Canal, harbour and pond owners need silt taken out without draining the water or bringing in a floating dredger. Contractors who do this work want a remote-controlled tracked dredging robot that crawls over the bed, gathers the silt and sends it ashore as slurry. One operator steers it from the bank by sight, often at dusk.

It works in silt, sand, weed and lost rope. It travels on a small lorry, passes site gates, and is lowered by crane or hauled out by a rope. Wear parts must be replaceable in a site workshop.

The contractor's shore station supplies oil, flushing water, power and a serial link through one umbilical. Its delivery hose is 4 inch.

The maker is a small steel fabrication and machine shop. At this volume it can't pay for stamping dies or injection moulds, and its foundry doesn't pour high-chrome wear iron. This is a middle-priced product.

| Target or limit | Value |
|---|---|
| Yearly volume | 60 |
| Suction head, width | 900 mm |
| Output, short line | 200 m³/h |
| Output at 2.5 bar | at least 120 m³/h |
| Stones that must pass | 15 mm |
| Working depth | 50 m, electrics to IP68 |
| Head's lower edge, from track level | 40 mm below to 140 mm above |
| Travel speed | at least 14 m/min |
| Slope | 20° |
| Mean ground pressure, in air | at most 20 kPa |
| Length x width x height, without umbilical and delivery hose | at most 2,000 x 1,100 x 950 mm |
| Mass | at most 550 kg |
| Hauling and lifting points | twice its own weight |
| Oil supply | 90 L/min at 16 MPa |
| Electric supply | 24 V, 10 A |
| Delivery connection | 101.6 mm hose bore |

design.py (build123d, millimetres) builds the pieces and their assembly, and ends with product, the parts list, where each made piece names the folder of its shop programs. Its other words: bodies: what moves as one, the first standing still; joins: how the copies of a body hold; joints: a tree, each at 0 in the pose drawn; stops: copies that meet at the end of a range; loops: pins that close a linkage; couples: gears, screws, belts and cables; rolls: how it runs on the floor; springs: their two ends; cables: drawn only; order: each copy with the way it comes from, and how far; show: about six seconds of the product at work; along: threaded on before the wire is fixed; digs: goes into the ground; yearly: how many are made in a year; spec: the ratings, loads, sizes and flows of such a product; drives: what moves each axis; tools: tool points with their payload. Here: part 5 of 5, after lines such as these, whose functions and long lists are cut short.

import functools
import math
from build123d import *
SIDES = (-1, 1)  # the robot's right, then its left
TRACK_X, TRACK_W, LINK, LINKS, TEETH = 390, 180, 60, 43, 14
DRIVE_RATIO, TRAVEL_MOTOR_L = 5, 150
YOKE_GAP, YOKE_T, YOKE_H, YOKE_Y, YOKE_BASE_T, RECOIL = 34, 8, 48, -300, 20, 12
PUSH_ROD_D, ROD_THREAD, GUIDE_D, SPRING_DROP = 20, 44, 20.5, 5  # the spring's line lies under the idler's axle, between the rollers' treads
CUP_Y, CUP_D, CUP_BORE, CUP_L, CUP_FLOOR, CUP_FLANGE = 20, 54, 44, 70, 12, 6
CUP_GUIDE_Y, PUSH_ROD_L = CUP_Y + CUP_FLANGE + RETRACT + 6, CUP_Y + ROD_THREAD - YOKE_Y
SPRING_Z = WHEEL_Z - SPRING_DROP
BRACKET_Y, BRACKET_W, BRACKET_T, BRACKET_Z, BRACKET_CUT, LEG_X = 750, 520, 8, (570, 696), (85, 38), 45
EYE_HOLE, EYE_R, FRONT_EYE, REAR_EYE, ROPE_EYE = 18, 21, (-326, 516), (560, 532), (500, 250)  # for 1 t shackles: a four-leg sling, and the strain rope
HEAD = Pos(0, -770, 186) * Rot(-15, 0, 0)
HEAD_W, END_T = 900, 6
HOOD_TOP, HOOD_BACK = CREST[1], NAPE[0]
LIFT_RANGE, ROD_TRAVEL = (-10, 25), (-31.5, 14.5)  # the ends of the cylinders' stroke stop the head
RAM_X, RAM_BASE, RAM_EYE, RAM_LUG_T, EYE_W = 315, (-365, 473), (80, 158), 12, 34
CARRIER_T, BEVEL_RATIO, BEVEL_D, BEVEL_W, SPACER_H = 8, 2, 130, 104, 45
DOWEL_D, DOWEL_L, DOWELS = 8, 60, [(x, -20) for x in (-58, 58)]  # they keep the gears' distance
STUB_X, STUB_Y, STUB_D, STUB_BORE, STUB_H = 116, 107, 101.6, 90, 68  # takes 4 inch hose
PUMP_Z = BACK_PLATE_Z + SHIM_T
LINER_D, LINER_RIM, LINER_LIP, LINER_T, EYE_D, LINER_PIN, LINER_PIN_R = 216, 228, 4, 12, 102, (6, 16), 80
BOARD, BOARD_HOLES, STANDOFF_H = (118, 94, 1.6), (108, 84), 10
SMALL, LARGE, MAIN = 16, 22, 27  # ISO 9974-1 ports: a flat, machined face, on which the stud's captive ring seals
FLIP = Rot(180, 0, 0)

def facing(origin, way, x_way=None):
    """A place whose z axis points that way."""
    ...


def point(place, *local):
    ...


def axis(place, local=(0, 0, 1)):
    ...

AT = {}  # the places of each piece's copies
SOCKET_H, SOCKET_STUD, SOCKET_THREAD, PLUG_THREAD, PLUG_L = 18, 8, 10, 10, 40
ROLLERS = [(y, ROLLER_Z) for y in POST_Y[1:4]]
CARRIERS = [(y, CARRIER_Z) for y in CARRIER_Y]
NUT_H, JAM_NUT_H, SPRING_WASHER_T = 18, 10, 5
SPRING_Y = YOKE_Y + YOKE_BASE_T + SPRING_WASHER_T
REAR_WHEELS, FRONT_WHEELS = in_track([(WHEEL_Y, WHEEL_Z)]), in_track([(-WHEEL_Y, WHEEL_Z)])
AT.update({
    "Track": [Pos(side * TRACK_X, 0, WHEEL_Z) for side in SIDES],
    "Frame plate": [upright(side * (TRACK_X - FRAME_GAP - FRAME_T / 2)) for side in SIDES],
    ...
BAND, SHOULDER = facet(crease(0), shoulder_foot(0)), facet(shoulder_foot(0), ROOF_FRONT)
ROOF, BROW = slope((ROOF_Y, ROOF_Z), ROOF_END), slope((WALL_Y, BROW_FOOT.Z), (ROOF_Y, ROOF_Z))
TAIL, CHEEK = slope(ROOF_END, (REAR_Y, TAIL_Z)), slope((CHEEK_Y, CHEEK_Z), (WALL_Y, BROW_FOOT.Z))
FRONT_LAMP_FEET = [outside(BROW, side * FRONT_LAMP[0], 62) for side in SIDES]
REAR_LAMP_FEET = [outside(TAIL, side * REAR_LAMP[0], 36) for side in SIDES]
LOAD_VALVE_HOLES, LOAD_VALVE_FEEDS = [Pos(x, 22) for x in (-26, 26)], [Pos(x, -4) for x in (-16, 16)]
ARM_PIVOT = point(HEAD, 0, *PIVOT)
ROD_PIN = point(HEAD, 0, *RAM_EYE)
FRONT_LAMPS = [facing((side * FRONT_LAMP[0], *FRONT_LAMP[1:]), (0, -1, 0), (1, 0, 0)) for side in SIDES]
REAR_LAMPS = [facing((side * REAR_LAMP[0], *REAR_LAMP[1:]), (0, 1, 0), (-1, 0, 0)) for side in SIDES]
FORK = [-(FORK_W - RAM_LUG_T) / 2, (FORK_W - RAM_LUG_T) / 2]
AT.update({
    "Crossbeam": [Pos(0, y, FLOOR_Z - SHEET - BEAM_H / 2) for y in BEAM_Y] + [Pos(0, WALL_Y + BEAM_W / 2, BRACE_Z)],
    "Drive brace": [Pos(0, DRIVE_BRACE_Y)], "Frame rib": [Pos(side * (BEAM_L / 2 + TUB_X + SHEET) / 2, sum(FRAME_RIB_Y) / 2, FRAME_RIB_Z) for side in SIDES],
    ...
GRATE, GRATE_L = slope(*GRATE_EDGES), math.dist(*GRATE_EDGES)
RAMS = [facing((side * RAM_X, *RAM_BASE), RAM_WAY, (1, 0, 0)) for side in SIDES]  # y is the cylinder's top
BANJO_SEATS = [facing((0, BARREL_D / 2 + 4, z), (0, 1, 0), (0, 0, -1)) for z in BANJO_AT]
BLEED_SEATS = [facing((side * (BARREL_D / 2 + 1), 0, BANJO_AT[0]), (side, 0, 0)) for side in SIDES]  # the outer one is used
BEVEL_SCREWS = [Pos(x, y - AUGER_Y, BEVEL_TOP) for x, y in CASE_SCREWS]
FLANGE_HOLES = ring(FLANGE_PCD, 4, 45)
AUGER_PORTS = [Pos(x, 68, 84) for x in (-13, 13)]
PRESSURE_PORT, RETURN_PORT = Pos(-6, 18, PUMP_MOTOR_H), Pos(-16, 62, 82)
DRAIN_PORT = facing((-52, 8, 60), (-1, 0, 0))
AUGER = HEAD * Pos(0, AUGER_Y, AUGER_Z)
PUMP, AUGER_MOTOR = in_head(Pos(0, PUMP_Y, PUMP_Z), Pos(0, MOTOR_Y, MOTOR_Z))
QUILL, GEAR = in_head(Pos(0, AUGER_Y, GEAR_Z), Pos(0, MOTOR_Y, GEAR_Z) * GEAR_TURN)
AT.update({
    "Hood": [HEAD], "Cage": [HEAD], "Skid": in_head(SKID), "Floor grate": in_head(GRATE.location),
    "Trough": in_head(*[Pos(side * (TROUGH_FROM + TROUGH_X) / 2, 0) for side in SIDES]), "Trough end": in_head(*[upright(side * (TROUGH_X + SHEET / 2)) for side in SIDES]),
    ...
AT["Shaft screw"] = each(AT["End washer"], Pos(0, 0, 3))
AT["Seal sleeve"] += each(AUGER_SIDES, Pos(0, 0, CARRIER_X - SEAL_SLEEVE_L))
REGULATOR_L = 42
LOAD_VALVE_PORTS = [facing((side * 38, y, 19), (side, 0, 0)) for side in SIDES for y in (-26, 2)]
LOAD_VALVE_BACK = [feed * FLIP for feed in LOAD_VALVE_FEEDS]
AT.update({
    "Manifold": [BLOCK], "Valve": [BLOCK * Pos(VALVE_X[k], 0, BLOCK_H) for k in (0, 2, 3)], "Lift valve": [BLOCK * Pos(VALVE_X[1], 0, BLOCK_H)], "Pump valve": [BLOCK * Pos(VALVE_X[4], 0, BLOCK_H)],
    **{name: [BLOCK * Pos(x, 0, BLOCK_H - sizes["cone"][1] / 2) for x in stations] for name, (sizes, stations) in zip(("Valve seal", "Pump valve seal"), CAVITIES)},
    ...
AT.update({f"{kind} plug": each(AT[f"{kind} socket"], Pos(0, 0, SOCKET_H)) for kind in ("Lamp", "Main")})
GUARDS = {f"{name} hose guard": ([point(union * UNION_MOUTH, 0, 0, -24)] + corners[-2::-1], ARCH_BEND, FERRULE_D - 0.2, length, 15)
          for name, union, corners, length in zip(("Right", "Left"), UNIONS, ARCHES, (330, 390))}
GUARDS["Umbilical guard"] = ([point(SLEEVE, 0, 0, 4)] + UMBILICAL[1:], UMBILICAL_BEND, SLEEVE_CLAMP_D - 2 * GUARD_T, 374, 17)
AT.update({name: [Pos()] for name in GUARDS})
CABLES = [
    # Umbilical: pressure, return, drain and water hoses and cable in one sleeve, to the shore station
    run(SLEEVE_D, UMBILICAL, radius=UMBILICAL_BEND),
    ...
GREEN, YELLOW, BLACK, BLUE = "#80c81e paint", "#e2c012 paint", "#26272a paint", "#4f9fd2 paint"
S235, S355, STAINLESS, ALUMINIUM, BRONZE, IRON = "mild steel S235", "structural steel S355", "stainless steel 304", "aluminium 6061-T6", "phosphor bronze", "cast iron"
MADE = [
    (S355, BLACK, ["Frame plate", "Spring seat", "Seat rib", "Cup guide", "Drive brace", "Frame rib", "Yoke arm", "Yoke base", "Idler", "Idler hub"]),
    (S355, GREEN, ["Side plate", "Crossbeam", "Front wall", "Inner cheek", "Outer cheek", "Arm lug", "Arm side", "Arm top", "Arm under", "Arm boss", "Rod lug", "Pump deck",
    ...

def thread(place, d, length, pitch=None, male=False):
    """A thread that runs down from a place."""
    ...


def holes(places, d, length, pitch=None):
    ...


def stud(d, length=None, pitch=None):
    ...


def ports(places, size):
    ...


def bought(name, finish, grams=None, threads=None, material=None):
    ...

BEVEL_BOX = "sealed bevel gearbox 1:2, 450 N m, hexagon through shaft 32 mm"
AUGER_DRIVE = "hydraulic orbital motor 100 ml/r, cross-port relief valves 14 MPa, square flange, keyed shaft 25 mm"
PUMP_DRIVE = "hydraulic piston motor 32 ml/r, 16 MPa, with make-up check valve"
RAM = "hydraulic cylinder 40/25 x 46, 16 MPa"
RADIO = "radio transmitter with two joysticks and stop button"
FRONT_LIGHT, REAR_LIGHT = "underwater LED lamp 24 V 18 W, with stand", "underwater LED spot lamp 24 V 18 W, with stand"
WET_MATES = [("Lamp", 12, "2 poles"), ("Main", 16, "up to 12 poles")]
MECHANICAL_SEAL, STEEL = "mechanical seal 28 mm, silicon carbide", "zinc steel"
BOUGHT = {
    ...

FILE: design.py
    "Tension nut": bought("hexagon nut M20, A4", "stainless steel", 65, holes([Pos(0, 0, NUT_H)], 20, NUT_H)),
    "Jam nut": bought("thin hexagon nut M20, A4", "stainless steel", 36, holes([Pos(0, 0, JAM_NUT_H)], 20, JAM_NUT_H)),
    **{name: bought("weld nut DIN 929 M6", GREEN, 3, holes([Pos(0, 0, 5)], 6, 5.8), S235) for name in ("Roof nut", "Shoulder nut")},
    "Dowel": {"bought": f"ISO2338 {DOWEL_D}x{DOWEL_L}"}, "Liner pin": {"bought": "ISO2338 {}x{}".format(*LINER_PIN)},
    "Hub pin": bought("spring pin ISO 8752 8 x 60, stainless", "stainless steel", 14),
    "Oil plug": bought("taper plug DIN 906 M10 x 1, A4", "stainless steel", 4, [thread(Pos(0, 0, -1), 10, 8, 1, True)]),
    **{name: bought("grease nipple DIN 71412 A M6, A4", "stainless steel", 3, stud(6, 6, 1)) for name in ("Grease nipple", "Auger nipple")},
    "Idler nipple": bought("long grease nipple DIN 71412 A M6, A4", "stainless steel", 11, stud(6, 6, 1)),
    "Union nut": bought("bulkhead locknut M30 x 2", STEEL, 35, holes([Pos(0, 0, 8)], 30, 8, 2)),
    "End washer": bought("shaft end washer 8.4 x 32 x 3, A4", "stainless steel", 17),
    "Key": bought("parallel key DIN 6885 A 8 x 7 x 28", "steel", 12),
    "Sleeve clamp": bought("rubber-lined loop clamp DIN 3016, 68 x 25", "black rubber", 90),
    "Union": bought("bulkhead hose union 22L, M30 x 2, 45 degrees", STEEL, 300, stud(30, 20, 2)), "Brow union": bought("bulkhead hose union 22L, M30 x 2, 90 degrees", STEEL, 320, stud(30, 20, 2)),
    "Return grommet": bought("split grommet 34 x 6", "black rubber", 8, material="rubber"), "Wall grommet": bought("split grommet 28 x 6", "black rubber", 6, material="rubber"),
    "Floor grommet": bought("split grommet 28 x 4", "black rubber", 5, material="rubber"), "Lamp grommet": bought("split grommet 22 x 4", "black rubber", 4, material="rubber"),
    "Front lamp": bought(FRONT_LIGHT, "aluminium", 750, holes([FRONT_LAMPS[0].inverse() * FRONT_LAMP_FEET[0] * FLIP], 8, 12)),
    "Front lamp face": bought(FRONT_LIGHT, "black plastic", 45), "Front lamp lens": bought(FRONT_LIGHT, "#e8ecf0 plastic", 1),
    "Rear lamp": bought(REAR_LIGHT, "stainless steel", 800, holes([REAR_LAMPS[0].inverse() * REAR_LAMP_FEET[0] * FLIP], 8, 12)),
    "Rear lamp face": bought(REAR_LIGHT, "clear", 45),
    "Clamp base": bought("pipe clamp 22 mm, lower half", "#1b7d76 plastic", 18, material="PP"), "Tall clamp base": bought("pipe clamp 22 mm, tall lower half", "#1b7d76 plastic", 35, material="PP"),
    "Clamp cap": bought("pipe clamp 22 mm, upper half", "#1b7d76 plastic", 10, material="PP"),
    "End clamp base": bought("aluminium pipe clamp 22 mm, lower half", "aluminium", 55), "End clamp cap": bought("aluminium pipe clamp 22 mm, upper half", "aluminium", 30),
    "Pipe end": bought("compression hose fitting for 22 mm tube", "stainless steel", 150),
    "Transmitter": bought(RADIO, "#f07a10 plastic", 1300), "Transmitter panel": bought(RADIO, "black plastic", 300), "Transmitter handle": bought(RADIO, "black plastic", 80),
    "Transmitter bar": bought(RADIO, "aluminium", 40), "Transmitter strap": bought(RADIO, "black plastic", 30),
    "Cylinder": bought(RAM, GREEN, 2900, holes(BANJO_SEATS, 14, 9, 1.5) + holes(BLEED_SEATS, 8, 8, 1)), "Piston rod": bought(RAM, "chrome", 750), "Rod eye": bought(RAM, BLUE, 350),
    "Banjo": bought("banjo hose fitting M14 x 1.5", "#d9cfa0 paint", 130, stud(14, 8)),
    "Bleed screw": bought("bleed screw M8 x 1", "brass", 10, stud(8, 6, 1)),
    "Bevel box": bought(BEVEL_BOX, BLACK, 7800, holes(BEVEL_SCREWS, 8, 16)),
    "Bevel output": bought(BEVEL_BOX, "steel", 2900), "Bevel input": bought(BEVEL_BOX, "steel", 1100),
    "Auger motor": bought(AUGER_DRIVE, BLUE, 6400, holes([FLIP * hole for hole in FLANGE_HOLES], 10, 15) + ports(AUGER_PORTS, SMALL)),
    "Auger rotor": bought(AUGER_DRIVE, "steel", 1200), "Motor valve": bought(AUGER_DRIVE, STEEL, 20),
    "Pump motor": bought(PUMP_DRIVE, "#333436 paint", 6500, ports([PRESSURE_PORT, RETURN_PORT], MAIN) + ports([DRAIN_PORT], SMALL)), "Pump rotor": bought(PUMP_DRIVE, "steel", 1500),
    "Elbow": bought("swept hose elbow M27 x 2, bore 16", STEEL, 320, stud(MAIN)), "Tee": bought("hose tee M27 x 2, bore 18", STEEL, 520, stud(MAIN)),
    **{name: bought(f"proportional 4/3 cartridge valve M22 x 1.5, {flow} L/min, two coils 24 V 0.6 A with plugs", "black plastic", 650, [thread(Pos(0, 0, -3), 22, 9.5, 1.5, True)])
       for name, flow in (("Valve", 16), ("Lift valve", 1.5))},
    "Pump valve": bought("proportional 2/2 cartridge valve M33 x 2, 120 L/min, coil 24 V 0.6 A with plug", "black plastic", 750, [thread(Pos(0, 0, -4), 33, 13, 2, True)]),
    **{f"{name} regulator": bought(f"in-line flow regulator M16 x 1.5, pressure-compensated, {flow} L/min", STEEL, 130, stud(SMALL) + ports([Pos(0, 0, REGULATOR_L)], SMALL))
       for name, flow in (("Auger", 16), ("Lift", 1), ("Track", 10))},
    "Port plug": bought("port plug M16 x 1.5, ISO 9974-4, with captive seal", STEEL, 25, stud(SMALL)),
    "Anode": bought("zinc disc anode 60 x 16", "zinc", 290, material="zinc"),
    "Load valve": bought("counterbalance valve block 16 MPa", BLACK, 1400, ports(LOAD_VALVE_PORTS + LOAD_VALVE_BACK, SMALL) + holes([hole * FLIP for hole in LOAD_VALVE_HOLES], 8, 14)),
    **{name: bought("hose fitting M16 x 1.5, ISO 9974-2, with captive seal", STEEL, 70, stud(SMALL)) for name in ("Block fitting", "Travel fitting", "Auger fitting", "Lift fitting", "Drain fitting")},
    "Large block fitting": bought("hose fitting M22 x 1.5, ISO 9974-2, with captive seal", STEEL, 150, stud(LARGE)),
    "Supply fitting": bought("hose fitting M27 x 2, ISO 9974-2, with captive seal", STEEL, 240, stud(MAIN)),
    **{name: bought(f"O-ring {size}", "black rubber", grams, material="rubber NBR")
       for name, size, grams in (("Vessel seal", "155 x 3", 4), ("Motor seal", "96 x 2.5", 2), ("Spigot seal", "96 x 2.5", 2), ("Liner seal", "212 x 2.5", 4), ("Casing seal", "cord 3, spliced", 12),
                                 ("Valve seal", "19.3 x 2.2", 0.3), ("Pump valve seal", "29.6 x 2.9", 0.8))},
    **{f"{kind} socket": bought(f"wet-mate bulkhead socket M{d} x 1.5, IP68, {poles}", "stainless steel", 3 * d, stud(d, SOCKET_STUD, 1.5) + [thread(Pos(0, 0, SOCKET_H), d + 2, PLUG_THREAD, 1, True)])
       for kind, d, poles in WET_MATES},
    **{f"{kind} plug": bought(f"wet-mate cable plug with locking sleeve, IP68, {poles}", "black rubber", 2 * d, holes([Pos()], d + 2, PLUG_THREAD, 1)) for kind, d, poles in WET_MATES},
    **{name: {**bought(f"spiral hose guard {bore:.0f} mm", "black plastic", material="HDPE"), "flexible": True} for name, (_, _, bore, _, _) in GUARDS.items()},
    "Standoff": bought("hexagon spacer M3 x 10, male and female", "brass", 2, stud(3, 6, 0.5) + holes([Pos(0, 0, STANDOFF_H)], 3, 7)),
}
# Screws are stainless, the dark ones blackened. They, and the pump's locknut, go in with medium threadlocker, which also seals the through holes in the back plate.
SCREWS = {
    "Axle bolt": "ISO7380 M10x20", "Side plate screw": "ISO7380 M10x20", "Carrier bolt": "ISO7380 M10x20", "Drive bolt": "ISO4762 M10x20",
    "Sprocket screw": "ISO4762 M10x35", "Cover screw": "ISO7380 M8x16", "Idler screw": "ISO4762 M8x30", "Slider bolt": "ISO4762 M12x50",
    "Yoke screw": "ISO4762 M12x35", "Sleeve screw": "ISO7380 M10x16", "Hull screw": "ISO4762 M8x12", "Lid screw": "ISO7380 M6x12",
    "Lamp screw": "ISO4762 M8x12", "Tall clamp screw": "ISO4762 M6x60", "Cage screw": "ISO7380 M8x12", "Keeper screw": "ISO4762 M6x12",
    "Clamp screw": "ISO4762 M6x40", "End screw": "ISO7380 M8x16", "Gear screw": "ISO4026 M6x8", "Case screw": "ISO4762 M8x110",
    "Case lid screw": "ISO7380 M6x20", "Auger motor screw": "ISO10642 M10x20", "Casing screw": "ISO4762 M8x100", "Ear screw": "ISO4762 M8x20",
    "Housing screw": "ISO4762 M8x25", "Cap screw": "ISO4762 M6x12", "Pump motor screw": "ISO4762 M10x25", "Shaft screw": "ISO7380 M8x16",
    "Bell screw": "ISO4762 M6x20", "Floor screw": "ISO4762 M8x16", "Load valve screw": "ISO4762 M8x16", "Tie screw": "ISO4762 M8x100",
    "Board screw": "ISO4762 M3x6", "Anode screw": "ISO4762 M8x16",
}
DARK_SCREWS = ("Side plate screw", "Cover screw", "Hull screw", "Lid screw", "Cage screw", "End screw", "Sleeve screw", "Sprocket screw", "Clamp screw", "Tall clamp screw")
THREADS = {
    "Push rod": [thread(FLIP, PUSH_ROD_D, YOKE_BASE_T, male=True), thread(Pos(0, 0, PUSH_ROD_L), PUSH_ROD_D, ROD_THREAD, male=True)],
    "Yoke base": holes([FLIP], PUSH_ROD_D, YOKE_BASE_T),
}
pieces = {name: {"folder": name.lower().replace(" ", "_"), "material": material, "finish": finish} for material, finish, names in MADE for name in names}
pieces.update(BOUGHT)
pieces.update({name: {"bought": size, "finish": "blackened steel" if name in DARK_SCREWS else "stainless steel"} for name, size in SCREWS.items()})
for name, threads in THREADS.items():
    pieces[name]["threads"] = threads


def copies(*names):
    return [f"{name}-{k + 1}" for name in names for k in range(len(AT[name]))]


def share(k, parts, *names):
    """The k-th of so many equal shares of these pieces' copies."""
    return [copy for name in names for copy in copies(name)[k * len(AT[name]) // parts:(k + 1) * len(AT[name]) // parts]]


def pick(name, *numbers):
    return [f"{name}-{n}" for n in numbers]


def place_of(copy):
    name, _, number = copy.rpartition("-")
    return AT[name][int(number) - 1]


def hinge(name, on, place, **more):
    return {"name": name, "type": "hinge", "on": on, "moves": name, "at": list(place.position), "axis": list(axis(place)), **more}


def joined(how, firsts, seconds):
    """Joins copy to copy; the shorter list's copies each take their share of the longer one's."""
    count = max(len(firsts), len(seconds))
    return [[firsts[k * len(firsts) // count], seconds[k * len(seconds) // count], how] for k in range(count)]


def put(names, way=None, travel=60):
    """Steps that bring copies in, from the way given or along their own z axes."""
    ways = {}
    for copy in names:
        ways.setdefault(tuple(round(v, 4) for v in way or axis(place_of(copy))), []).append(copy)
    return [{"put": batch, "from": list(toward), "travel": travel} for toward, batch in ways.items()]


def first(*names):
    return [{"put": list(names)}]


def group(name, steps, way=None, travel=100, **more):
    return [{"group": name, "steps": steps}, {"put": ["@" + name], **({"from": list(way), "travel": travel} if way else {}), **more}]


NAMES = ("right", "left")
ABOVE, BELOW, AHEAD, BEHIND = Vector(0, 0, 1), Vector(0, 0, -1), Vector(0, -1, 0), Vector(0, 1, 0)
HEAD_UP, HEAD_BACK, LEFTWARD = axis(HEAD), axis(HEAD, (0, 1, 0)), Vector(1, 0, 0)
bodies, joints, couples, drives, loops, stops, springs, order = {"frame": []}, [], [], [], [], [], [], []
sideways = lambda place: facing(place.position, LEFTWARD)
IDLER_SLEEVES, AUGER_SLEEVES = pick("Seal sleeve", 1, 2, 3, 4), pick("Seal sleeve", 5, 6)

joins = ([join for name in ("Spring seat", "Seat rib", "Cup guide", "Frame rib") for join in joined("weld", copies("Frame plate"), copies(name))]
         + [[beam, plate, "weld"] for beam in pick("Crossbeam", 1, 2) + ["Drive brace-1"] for plate in copies("Frame plate")]
         + joined("weld", copies("Spring seat"), copies("Seat rib")) + joined("weld", ["Tub-1"], copies("Drive brace", "Frame rib"))
         + joined("weld", ["Tub-1"], pick("Crossbeam", 1, 2) + copies("Front wall", "Rear wall", "Side rail", "Inner cheek", "Outer cheek"))
         + joined("weld", ["Front wall-1"], pick("Crossbeam", 3) + copies("Inner cheek", "Outer cheek", "Arm lug"))
         + joined("weld", ["Tub-1"], copies("Nose rib", "Bracket leg")) + joined("weld", ["Front wall-1"], copies("Nose rib")) + joined("weld", ["Rear rib-1"], copies("Side rail", "Bracket leg"))
         + joined("weld", ["Hull roof-1"], copies("Roof nut")) + joined("weld", copies("Right hull side", "Left hull side"), copies("Shoulder nut"))
         + joined("weld", ["Rear wall-1"], copies("Bracket leg", "Rear rib", "Side rail")) + joined("weld", ["Hose bracket-1"], copies("Bracket leg"))
         + joined("weld", ["Hull roof-1"], copies("Right hull side", "Left hull side")) + joined("weld", copies("Right hull side", "Left hull side"), copies("Cheek top"))
         + joined("weld", copies("Yoke base"), copies("Yoke arm")) + joined("weld", copies("Yoke base"), copies("Push rod"))
         + joined("weld", ["Hood-1"], copies("End plate", "Arm side", "Rod lug", "Bar post", "Pump deck", "Suction duct", "Duct roof", "Trough") + ["Cage rail-1"])
         + [[rail, plate, "weld"] for rail in copies("Cage rail", "Skid") for plate in copies("End plate")] + [["Skid-1", "Cage rail-2", "weld"]]
         + joined("weld", ["Floor grate-1"], copies("Skid", "Trough", "Suction duct"))
         + joined("weld", ["Suction duct-1"], copies("Pump deck", "Duct roof", "Duct end", "Trough"))
         + joined("weld", copies("Trough end"), copies("Trough")) + joined("weld", copies("Trough end"), copies("Floor strip")) + joined("weld", copies("End plate"), copies("Floor strip"))
         + [join for name in ("Arm top", "Arm under", "Arm boss") for join in joined("weld", copies(name), copies("Arm side"))]
         + joined("weld", copies("Auger tube"), copies("Left flight", "Right flight")) + joined("weld", copies("Auger tube"), copies("Auger hub"))
         + joined("weld", copies("Auger tube"), copies("Auger end")) + joined("weld", copies("Journal plate"), copies("Journal"))
         + joined("weld", copies("Journal plate"), copies("Cage tab"))
         + joined("weld", ["Back plate-1"], copies("Hose stub")) + joined("weld", ["Spray bar-1"], copies("Nozzle")) + joined("weld", ["Flushing pipe-1"], copies("Inlet nipple"))
         + joined("press", copies("Roller"), copies("Roller bush")) + joined("press", copies("Roller"), copies("Roller seal")) + joined("press", copies("Arm boss"), copies("Arm bush"))
         + joined("press", copies("Carrier roller"), copies("Carrier seal")) + joined("press", copies("Push rod"), copies("Spring guide"))
         + joined("press", copies("Idler hub"), copies("Idler outer ring")) + joined("press", copies("Idler hub"), copies("Idler seal"))
         + joined("glue", copies("Idler axle"), IDLER_SLEEVES) + joined("glue", copies("Journal"), AUGER_SLEEVES)  # retaining compound, which also shuts the way under the sleeve
         + joined("press", copies("Auger end"), copies("Auger outer ring")) + joined("press", copies("Auger end"), copies("Auger seal"))
         + joined("press", ["Pump shaft-1"], copies("Radial inner ring", "Thrust inner ring", "Seal bellows"))
         + joined("press", ["Gear case-1"], copies("Dowel")) + joined("press", copies("Gearbox spacer", "Gear case"), ["Quill bush-1"]) + [["Pump deck-1", "Liner pin-1", "press"]]
         + joined("press", copies("Auger hub"), copies("Hub pin")) + joined("press", ["Bearing housing-1"], copies("Oil seal", "Seal cup"))
         + joined("snap", ["Hull roof-1"], copies("Lamp grommet")) + joined("snap", ["Front wall-1"], copies("Wall grommet", "Return grommet"))
         + joined("snap", ["Tub-1"], pick("Floor grommet", 1, 2, 3, 4)) + joined("snap", ["Rear wall-1"], pick("Floor grommet", 5, 6))
         # A pipe end's nut squeezes a cutting ring into the tube, and can be undone
         + joined("crimp", ["Flushing pipe-1", "Flushing pipe-1", "Spray bar-1", "Spray bar-1", "Inlet nipple-1"], copies("Pipe end"))
         + joined("clamp", copies("Union", "Sleeve clamp"), copies(*GUARDS)) + [["Transmitter-1", "Lid-1", "rests"]])

# Chassis: MAG fillet welds, with 309L wire where stainless meets plain steel
order += first("Tub-1") + put(pick("Crossbeam", 1, 2) + ["Drive brace-1"], BELOW) + put(["Front wall-1"], ABOVE, 330) + put(["Rear wall-1"], BEHIND) + put(["Crossbeam-3"], ABOVE, 200)
order += put(copies("Side rail"), ABOVE, 150) + put(copies("Outer cheek"), AHEAD, 150) + put(copies("Inner cheek"), AHEAD, 170) + put(copies("Arm lug"), AHEAD)
order += put(copies("Nose rib"), AHEAD, 280) + put(["Rear rib-1"], ABOVE) + put(copies("Bracket leg"), BEHIND) + put(["Hose bracket-1"], BEHIND)
for k, side in enumerate(SIDES):
    order += [step for names in (["Frame rib"], ["Frame plate"], ["Spring seat", "Cup guide"], ["Seat rib"]) for step in put(share(k, 2, *names), LEFTWARD * side)]

for k, (side, name) in enumerate(zip(SIDES, NAMES)):
    mine, out, sleeves = functools.partial(share, k, 2), LEFTWARD * side, IDLER_SLEEVES[2 * k:2 * k + 2]
    sprocket, idler, yoke, rotor = f"{name} sprocket", f"{name} idler", f"{name} yoke", f"{name} travel rotor"
    bodies[sprocket] = mine("Drive hub", "Sprocket", "Sprocket screw") + share(k, 4, "Wheel cover", "Cover screw")
    bodies[rotor] = mine("Travel rotor")
    bodies[idler] = mine("Idler", "Idler hub", "Idler screw", "Idler outer ring", "Idler seal", "Idler nipple")
    bodies[yoke] = (mine("Yoke arm", "Yoke base", "Push rod", "Jam nut", "Tension nut", "Spring washer", "Spring guide", "Idler axle", "Idler inner ring", "Slide pad", "Slider", "Slider bolt", "Cover hub", "Yoke screw")
                    + sleeves + share(k + 2, 4, "Wheel cover", "Cover screw"))
    joints += [hinge(sprocket, "frame", sideways(REAR_WHEELS[k])), hinge(rotor, "frame", sideways(REAR_WHEELS[k])),
               {"name": yoke, "type": "slide", "on": "frame", "moves": yoke, "at": list(FRONT_WHEELS[k].position), "axis": [0, 1, 0], "range": [0, RECOIL]},
               hinge(idler, yoke, sideways(FRONT_WHEELS[k]))]
    stops += [{"joint": yoke, "at": 0, "between": mine("Tension nut", "Spring cup")}, {"joint": yoke, "at": RECOIL, "between": mine("Push rod", "Adjuster piston")}]
    springs.append({"copy": mine("Recoil spring")[0], "from": [yoke, [side * TRACK_X, SPRING_Y, SPRING_Z]], "to": ["frame", [side * TRACK_X, CUP_Y, SPRING_Z]]})
    couples += [{"follows": rotor, "drive": sprocket, "ratio": DRIVE_RATIO, "between": mine("Travel rotor", "Drive hub"), "unit": True},
                {"follows": idler, "drive": sprocket, "between": mine("Idler", "Sprocket"), "belt": mine("Track")[0]}]
    drives.append({"joint": sprocket, "by": mine("Travel motor", "Travel rotor"), "rated": 450, "peak": 540, "speed": 114, "brake": True})

    order += put(mine("Travel motor", "Travel rotor", "Drive spindle", "Drive hub"), out, 260)
    order += [{"put": mine("Drive bolt"), "path": [list(out * -190), list(BELOW * 240)]}]
    order += put(mine("Sprocket"), travel=90) + put(mine("Sprocket screw"))
    for n in range(3 * k, 3 * k + 3):
        roller, carrier = f"roller {n + 1}", f"carrier {n + 1}"
        bodies[roller], bodies[carrier] = share(n, 6, "Roller", "Roller bush", "Roller seal"), share(n, 6, "Carrier roller", "Carrier seal")
        joints += [hinge(roller, "frame", sideways(AT["Roller"][n])), hinge(carrier, "frame", sideways(AT["Carrier roller"][n]))]
        couples += [{"follows": wheel, "drive": sprocket, "between": bodies[wheel][:1] + mine("Sprocket"), "belt": mine("Track")[0]} for wheel in (roller, carrier)]
    axles, from_below = len(ROLLERS + CARRIERS), [list(out * -80), list(BELOW * 220)]
    order += put(mine("Axle"), travel=20) + [{"put": mine("Axle bolt")[:len(ROLLERS)], "path": from_below}]
    order += [{"put": mine("Axle bolt")[len(ROLLERS):axles], "path": [list(out * -150), list(BEHIND * 60), list(ABOVE * 330)]}] + put(mine("Thrust washer")[1::2], out, 120)
    for n in range(3 * k, 3 * k + 3):
        order += group(f"roller {n + 1}", first(*share(n, 6, "Roller")) + put(share(n, 6, "Roller bush")) + put(share(n, 6, "Roller seal")), out, 120)
    order += put(mine("Thrust washer")[::2]) + put(mine("Adjuster barrel", "Adjuster piston"), AHEAD, 760) + put(mine("Grease valve"), travel=70)
    for n in range(3 * k, 3 * k + 3):
        order += group(f"carrier {n + 1}", first(*share(n, 6, "Carrier roller")) + put(share(n, 6, "Carrier seal")), out, 120)
    order += put(mine("Carrier collar")) + put(mine("Carrier bolt"))
    bearings = [share(n, 4, "Idler inner ring", "Idler outer ring") for n in (2 * k, 2 * k + 1)]
    wheel = (first(*mine("Idler hub")) + put(mine("Idler nipple"), travel=10) + put(mine("Idler")) + put(mine("Idler screw")) + put(bearings[0]) + put(mine("Idler axle"), -out, 80) + put(bearings[1])
             + put(sleeves) + put(mine("Idler seal")))
    order += group(f"{name} tensioner", first(*mine("Yoke base")) + put(mine("Yoke arm")) + put(mine("Push rod")) + put(mine("Spring washer"), travel=PUSH_ROD_L)
                   + [step for copy in mine("Spring guide", "Recoil spring") for step in put([copy], travel=PUSH_ROD_L)] + put(mine("Spring cup")) + put(mine("Tension nut"), travel=70) + put(mine("Jam nut"))
                   + group(idler, wheel, AHEAD, 170) + put(mine("Cover hub")) + put(mine("Yoke screw")), AHEAD, 600)
    order += put(mine("Spacer"), travel=110) + [{"put": mine("Axle bolt")[axles:], "path": from_below}]
    order += put(mine("Slide pad"), ABOVE, 120) + put(mine("Slider"), travel=20) + put(mine("Slider bolt"), travel=51)
    # The endless belt is levered on from the side, with the grease let out and the idler pushed back, for which the upper front spacer comes out
    order += [{"put": mine("Track"), "in_place": "wound"}] + put(mine("Side plate"), out) + put(mine("Side plate screw"))
order += put(copies("Wheel cover")) + put(copies("Cover screw")) + put(copies("Travel fitting"), travel=15)

# Valves and controls
order += put(copies("Floor grommet", "Wall grommet", "Return grommet"), travel=15)
block = first("Manifold-1")
for cartridge, seal in zip(["Valve-1", "Lift valve-1", "Valve-2", "Valve-3", "Pump valve-1"], copies("Valve seal", "Pump valve seal")):
    block += group(cartridge.lower(), first(cartridge) + put([seal], BELOW, 75), ABOVE, 80)

block += put(copies("Auger regulator", "Lift regulator", "Track regulator", "Large block fitting", "Supply fitting", "Port plug") + ["Anode-1"]) + put(copies("Block fitting") + ["Anode screw-1"])
block += put(["Main socket-3"])  # with its leads free; they are then drawn up and plugged onto the coils
order += group("valve block", block + put(["Bell gasket-1"], travel=110) + put(["Valve bell-1"], travel=110) + put(copies("Bell screw")), ABOVE, 400)
order += group("control vessel", first("Vessel base-1") + put(["Vessel seal-1"], travel=20) + put(copies("Standoff")) + put(["Driver board-1"]) + put(copies("Board screw")) + put(["Vessel tube-1"])
               + group("vessel lid", first("Vessel lid-1") + put(["Vessel seal-2"], BELOW, 20) + put(copies("Lamp socket") + pick("Main socket", 1, 2) + ["Anode-2"]) + put(["Anode screw-2"]), ABOVE, 40)
               + put(copies("Tie screw"), travel=110), ABOVE, 400)
order += put(copies("Floor screw"), travel=20) + put(copies("Lamp plug", "Main plug"), travel=15)
order += group("load valve", first("Load valve-1") + put(copies("Lift fitting"), travel=20), AHEAD) + put(copies("Load valve screw"), travel=20)
order += put(["Sleeve clamp-1"]) + put(["Sleeve screw-1"])

# Head
head = first("Hood-1") + put(["End plate-1"], -LEFTWARD) + put(copies("Cage rail"), LEFTWARD, HEAD_W + 20) + put(["Skid-1"]) + put(["End plate-2"], LEFTWARD)
head += put(["Duct roof-1"], HEAD_BACK) + put(["Suction duct-1"], HEAD_BACK - HEAD_UP, 200) + put(["Pump deck-1"], HEAD_BACK) + put(["Duct end-1"], HEAD_BACK)
head += put(copies("Floor strip")) + put(copies("Trough"), HEAD_BACK - HEAD_UP) + put(copies("Trough end"), HEAD_BACK - HEAD_UP) + put(["Floor grate-1"], axis(HEAD, -GRATE.z_dir))
for k, name in enumerate(NAMES):
    inner, outer = share(k, 2, "Arm side")
    head += group(f"{name} arm", first(inner) + put(share(k, 2, "Arm top", "Arm under", "Arm boss"), LEFTWARD * SIDES[k]) + put([outer], LEFTWARD * SIDES[k]), HEAD_UP + HEAD_BACK)
head += put(copies("Rod lug"), HEAD_UP + HEAD_BACK) + put(copies("Bar post"), HEAD_UP) + put(copies("Arm bush"), travel=25)
auger = first(*copies("Bevel box", "Bevel output", "Bevel input"))
for k, (name, blade) in enumerate(zip(NAMES, ("Left flight", "Right flight"))):
    mine, out = functools.partial(share, k, 2), LEFTWARD * SIDES[k]
    half = first(*mine("Auger tube")) + put(mine("Auger hub"), -out) + put(mine("Auger end"))
    half += [step for copy in copies(blade) for step in put([copy], axis(place_of(copy), (0, SIDES[k], 0)), 100)]
    auger += group(f"{name} auger", half + put(mine("Auger inner ring", "Auger outer ring")) + put(mine("Auger seal", "Auger nipple")), out) + put(mine("Hub pin"), travel=70)
    auger += group(f"{name} journal", first(*mine("Journal plate")) + put(mine("Journal", "Cage tab"), -out) + put([AUGER_SLEEVES[k]], -out), out)
head += group("auger", auger, path=[list(axis(HEAD, (0, -6, 9))), list(axis(HEAD, (0, -260, 0)))])
head += [{"put": ["Gearbox spacer-1"], "path": [list(axis(HEAD, move)) for move in ((150, 0, 0), (0, 0, -32), (0, -200, 0))]}] + put(copies("End screw"))
shaft = (first("Pump shaft-1") + put(share(1, 2, "Thrust inner ring", "Thrust outer ring"), -HEAD_UP, 160) + put(share(0, 2, "Thrust inner ring", "Thrust outer ring"), -HEAD_UP, 160)
         + put(["Bearing spacer-1"], -HEAD_UP, 130) + put(copies("Radial inner ring", "Radial outer ring"), -HEAD_UP, 110) + put(["Locknut-1"], -HEAD_UP, 100))
cartridge = (first("Bearing housing-1") + put(["Oil seal-1"], travel=130) + group("pump shaft", shaft, HEAD_UP, 220) + put(["Bearing cap-1"]) + put(copies("Cap screw"))
             + put(copies("Seal seat", "Seal cup", "Seal head", "Seal bellows"), -HEAD_UP, 80) + put(copies("Oil plug", "Grease nipple"), travel=20)
             + put(["Foot shim-1"], -HEAD_UP, 80) + put(["Spigot seal-1"], -HEAD_UP, 80) + group("back plate", first("Back plate-1") + put(copies("Hose stub")), -HEAD_UP, 130) + put(copies("Housing screw"), travel=30)
             + put(["Key-1"], LEFTWARD, 20) + put(["Impeller-1"], -HEAD_UP) + put(["End washer-1"]) + put(["Shaft screw-1"]))
head += put(["Liner pin-1"]) + group("liner", first("Liner-1") + put(["Liner seal-1"], travel=20), HEAD_UP) + put(["Pump casing-1"], travel=300) + put(["Casing seal-1"], travel=200)
head += group("pump", cartridge, HEAD_UP, 250) + put(copies("Casing screw", "Ear screw"), travel=105)
head += group("pump motor", first(*copies("Pump motor", "Pump rotor")) + put(["Motor seal-1"], -HEAD_UP, 60), HEAD_UP, 60)
head += put(copies("Pump motor screw"), travel=26) + put(["Tee-1"]) + put(["Elbow-1"]) + put(["Drain fitting-1"])
head += put(["Gear case-1"]) + put(["Quill bush-1"], travel=110) + put(copies("Dowel"), travel=70) + put(["Quill-1"], travel=150)
head += group("auger motor", first(*copies("Auger motor", "Auger rotor", "Motor valve")) + put(["Case lid-1"], -HEAD_UP) + put(copies("Auger motor screw")) + put(["Gear-1"], -HEAD_UP)
              + put(["Gear screw-1"]) + put(copies("Auger fitting")), HEAD_UP) + put(copies("Case screw"), travel=120)
head += put(pick("Clamp base", 5, 6) + copies("End clamp base")) + group("spray bar", first("Spray bar-1") + put(copies("Nozzle")) + put(pick("Pipe end", 3, 4)), -HEAD_BACK, 150)
head += put(pick("Clamp cap", 5, 6) + copies("End clamp cap")) + put(copies("Clamp screw")[8:] + copies("Case lid screw")) + put(["Cage-1"], axis(HEAD, (0, -1, -0.2))) + put(copies("Cage screw"))
order += group("head", head, AHEAD, 400)
for k, name in enumerate(NAMES):
    order += group(f"{name} cylinder", first(*share(k, 2, "Cylinder", "Piston rod", "Rod eye")) + put(share(k, 2, "Banjo", "Bleed screw")), ABOVE, 200)
order += put(copies("Pin"), travel=75) + [step for copy in copies("Keeper") for step in put([copy], axis(place_of(copy), (1, 0, 0)), 5)] + put(copies("Keeper screw"), travel=40)

# Hull
hull = first("Hull roof-1") + put(["Right hull side-1"], -LEFTWARD) + put(["Left hull side-1"], LEFTWARD) + put(copies("Cheek top"), ABOVE)
hull += put(copies("Roof nut", "Shoulder nut"), travel=8) + put(copies("Lamp grommet"), travel=15) + put(copies("Union", "Brow union")) + put(copies("Union nut"))
for k in range(2):
    hull += put(share(k, 2, "Front lamp", "Front lamp face", "Front lamp lens"), BROW.z_dir) + put(share(k, 2, "Rear lamp", "Rear lamp face"), TAIL.z_dir)
hull += put(copies("Lamp screw"))
hull += put(copies("Tall clamp base")) + group("flushing pipe", first("Flushing pipe-1") + put(["Inlet nipple-1"]), ROOF.z_dir)
hull += put(pick("Clamp base", 2, 4), -SHOULDER.x_dir, 700) + put(pick("Clamp base", 1, 3), -SHOULDER.x_dir, 480) + put(pick("Pipe end", 1, 2, 5))
hull += put(pick("Clamp cap", 1, 2, 3, 4, 7, 8)) + put(copies("Clamp screw")[:8] + copies("Tall clamp screw"))
order += group("hull", hull, ABOVE, 350) + put(copies("Hull screw")) + put(["Lid-1"]) + put(copies("Lid screw"))
order += [{"put": [copy], "in_place": "wound"} for copy in copies(*GUARDS)]
order += put(copies("Transmitter", "Transmitter panel", "Transmitter handle", "Transmitter bar", "Transmitter strap"), ABOVE)

bodies["auger"] = copies("Bevel output", "Auger tube", "Auger hub", "Auger end", "Right flight", "Left flight", "Auger outer ring", "Auger seal", "Auger nipple", "Hub pin")
bodies["quill"] = copies("Bevel input", "Quill")
bodies["auger rotor"] = copies("Auger rotor", "Gear", "Gear screw")
bodies["pump"] = copies("Pump shaft", "Pump rotor", "Impeller", "Seal head", "Seal bellows", "Locknut", "Radial inner ring", "Thrust inner ring", "Bearing spacer", "End washer", "Shaft screw", "Key")


def put_in(steps):
    return [copy for step in steps for copy in put_in(step.get("steps", [])) + step.get("put", []) if copy[0] != "@"]


turning = {copy for body in bodies.values() for copy in body}
bodies["lift"] = [copy for copy in put_in(head) if copy not in turning] + pick("Pin", 5, 6) + pick("Keeper", 5, 6) + share(2, 3, "Keeper screw")
joints += [hinge("lift", "frame", facing(ARM_PIVOT, -LEFTWARD), range=list(LIFT_RANGE), holds_by=["Cylinder-1", "Piston rod-1"]), hinge("auger", "lift", sideways(AUGER)), hinge("quill", "lift", QUILL),
           hinge("auger rotor", "lift", AUGER_MOTOR), hinge("pump", "lift", PUMP)]
couples += [{"follows": "quill", "drive": "auger", "ratio": BEVEL_RATIO, "between": ["Bevel input-1", "Bevel output-1"], "unit": True},
            {"follows": "auger rotor", "drive": "quill", "ratio": -1, "between": ["Gear-1", "Quill-1"]}]
for k, name in enumerate(NAMES):
    barrel, rod = f"{name} cylinder", f"{name} rod"
    bodies[barrel], bodies[rod] = share(k, 2, "Cylinder", "Banjo", "Bleed screw"), share(k, 2, "Piston rod", "Rod eye")
    joints += [hinge(barrel, "frame", sideways(RAMS[k]), range=[-29, 11]),
               {"name": rod, "type": "slide", "on": barrel, "moves": rod, "at": list(RAMS[k].position), "axis": list(axis(RAMS[k])), "range": list(ROD_TRAVEL)}]
    loops.append({"between": [rod, "lift"], "at": [SIDES[k] * RAM_X, ROD_PIN.Y, ROD_PIN.Z], "axis": [1, 0, 0]})
# Lift: two annuli of 7.7 cm2 at 16 MPa, on a lever of 58 mm at the top. Auger: 100 ml/r at 14 MPa through 1:1 and 1:2. Pump: 32 ml/r at 13.9 MPa, direct; 15.5 MPa when it is stalled.
drives += [{"joint": "lift", "by": ["Cylinder-1", "Piston rod-1"], "rated": 1150, "peak": 1300, "speed": 6, "brake": True},
           {"joint": "auger", "by": ["Auger motor-1", "Auger rotor-1"], "rated": 330, "peak": 400, "speed": 480},
           {"joint": "pump", "by": ["Pump motor-1", "Pump rotor-1"], "rated": 64, "peak": 72, "speed": 14250}]

product = {
    "name": "Tracked dredging robot",
    "yearly": 60,
    "pieces": pieces, "bodies": bodies, "joins": joins, "joints": joints, "stops": stops, "loops": loops, "couples": couples, "springs": springs, "drives": drives,
    # The belts lie on the floor, and the sprockets roll on the belts
    "rolls": {"along": [0, -1, 0], "wheels": [[f"{name} sprocket", f"Sprocket-{k + 1}"] for k, name in enumerate(NAMES)]},
    "tools": [{"on": "Hood-1", "at": list(AUGER.position), "payload_kg": 40}],  # the slurry in hood and pump
    "digs": copies("Hood", "Cage", "End plate", "Cage rail", "Cage screw", "Skid", "Floor grate", "Trough", "Trough end", "Floor strip", "Suction duct", "Right flight", "Left flight"),
    "cables": CABLES,
    "order": order,
    "show": [{"move": {"lift": 22}, "seconds": 1.2},
             {"move": {"roll": 400}, "seconds": 1.5},
             {"move": {"lift": -3}, "seconds": 1.2},
             {"light": True, "seconds": 0.3},
             {"move": {"roll": 700, "auger": 720, "pump": -3600}, "seconds": 2.5, "steady": True}],
    "spec": {"grams": 420000,
             "volts": 24, "ip": 68,  # vessel, valve bell, lamps and plugs; the hull itself floods
             # Twice the robot's weight: on the strain rope as it is hauled out, and shared by the sling's legs
             "loads": [{"on": "Bracket leg-1", "newtons": 9400, "way": [0, 1, 0], "at": [-LEG_X, *ROPE_EYE]},
                       {"on": "Inner cheek-1", "newtons": 3700, "way": [0, 0, 1], "at": [-RAM_X - FORK[0], *FRONT_EYE]},
                       {"on": "Bracket leg-2", "newtons": 1200, "way": [0, 0, 1], "at": [LEG_X, *REAR_EYE]}],
             "flows": [{"of": "water", "bar": 2.5, "in": list(point(HEAD, 0, HOOD_BACK + 30, -60)), "out": list(point(HEAD, side * STUB_X, STUB_Y, PUMP_Z + STUB_H - 10)), "bore": 30} for side in SIDES]},
}
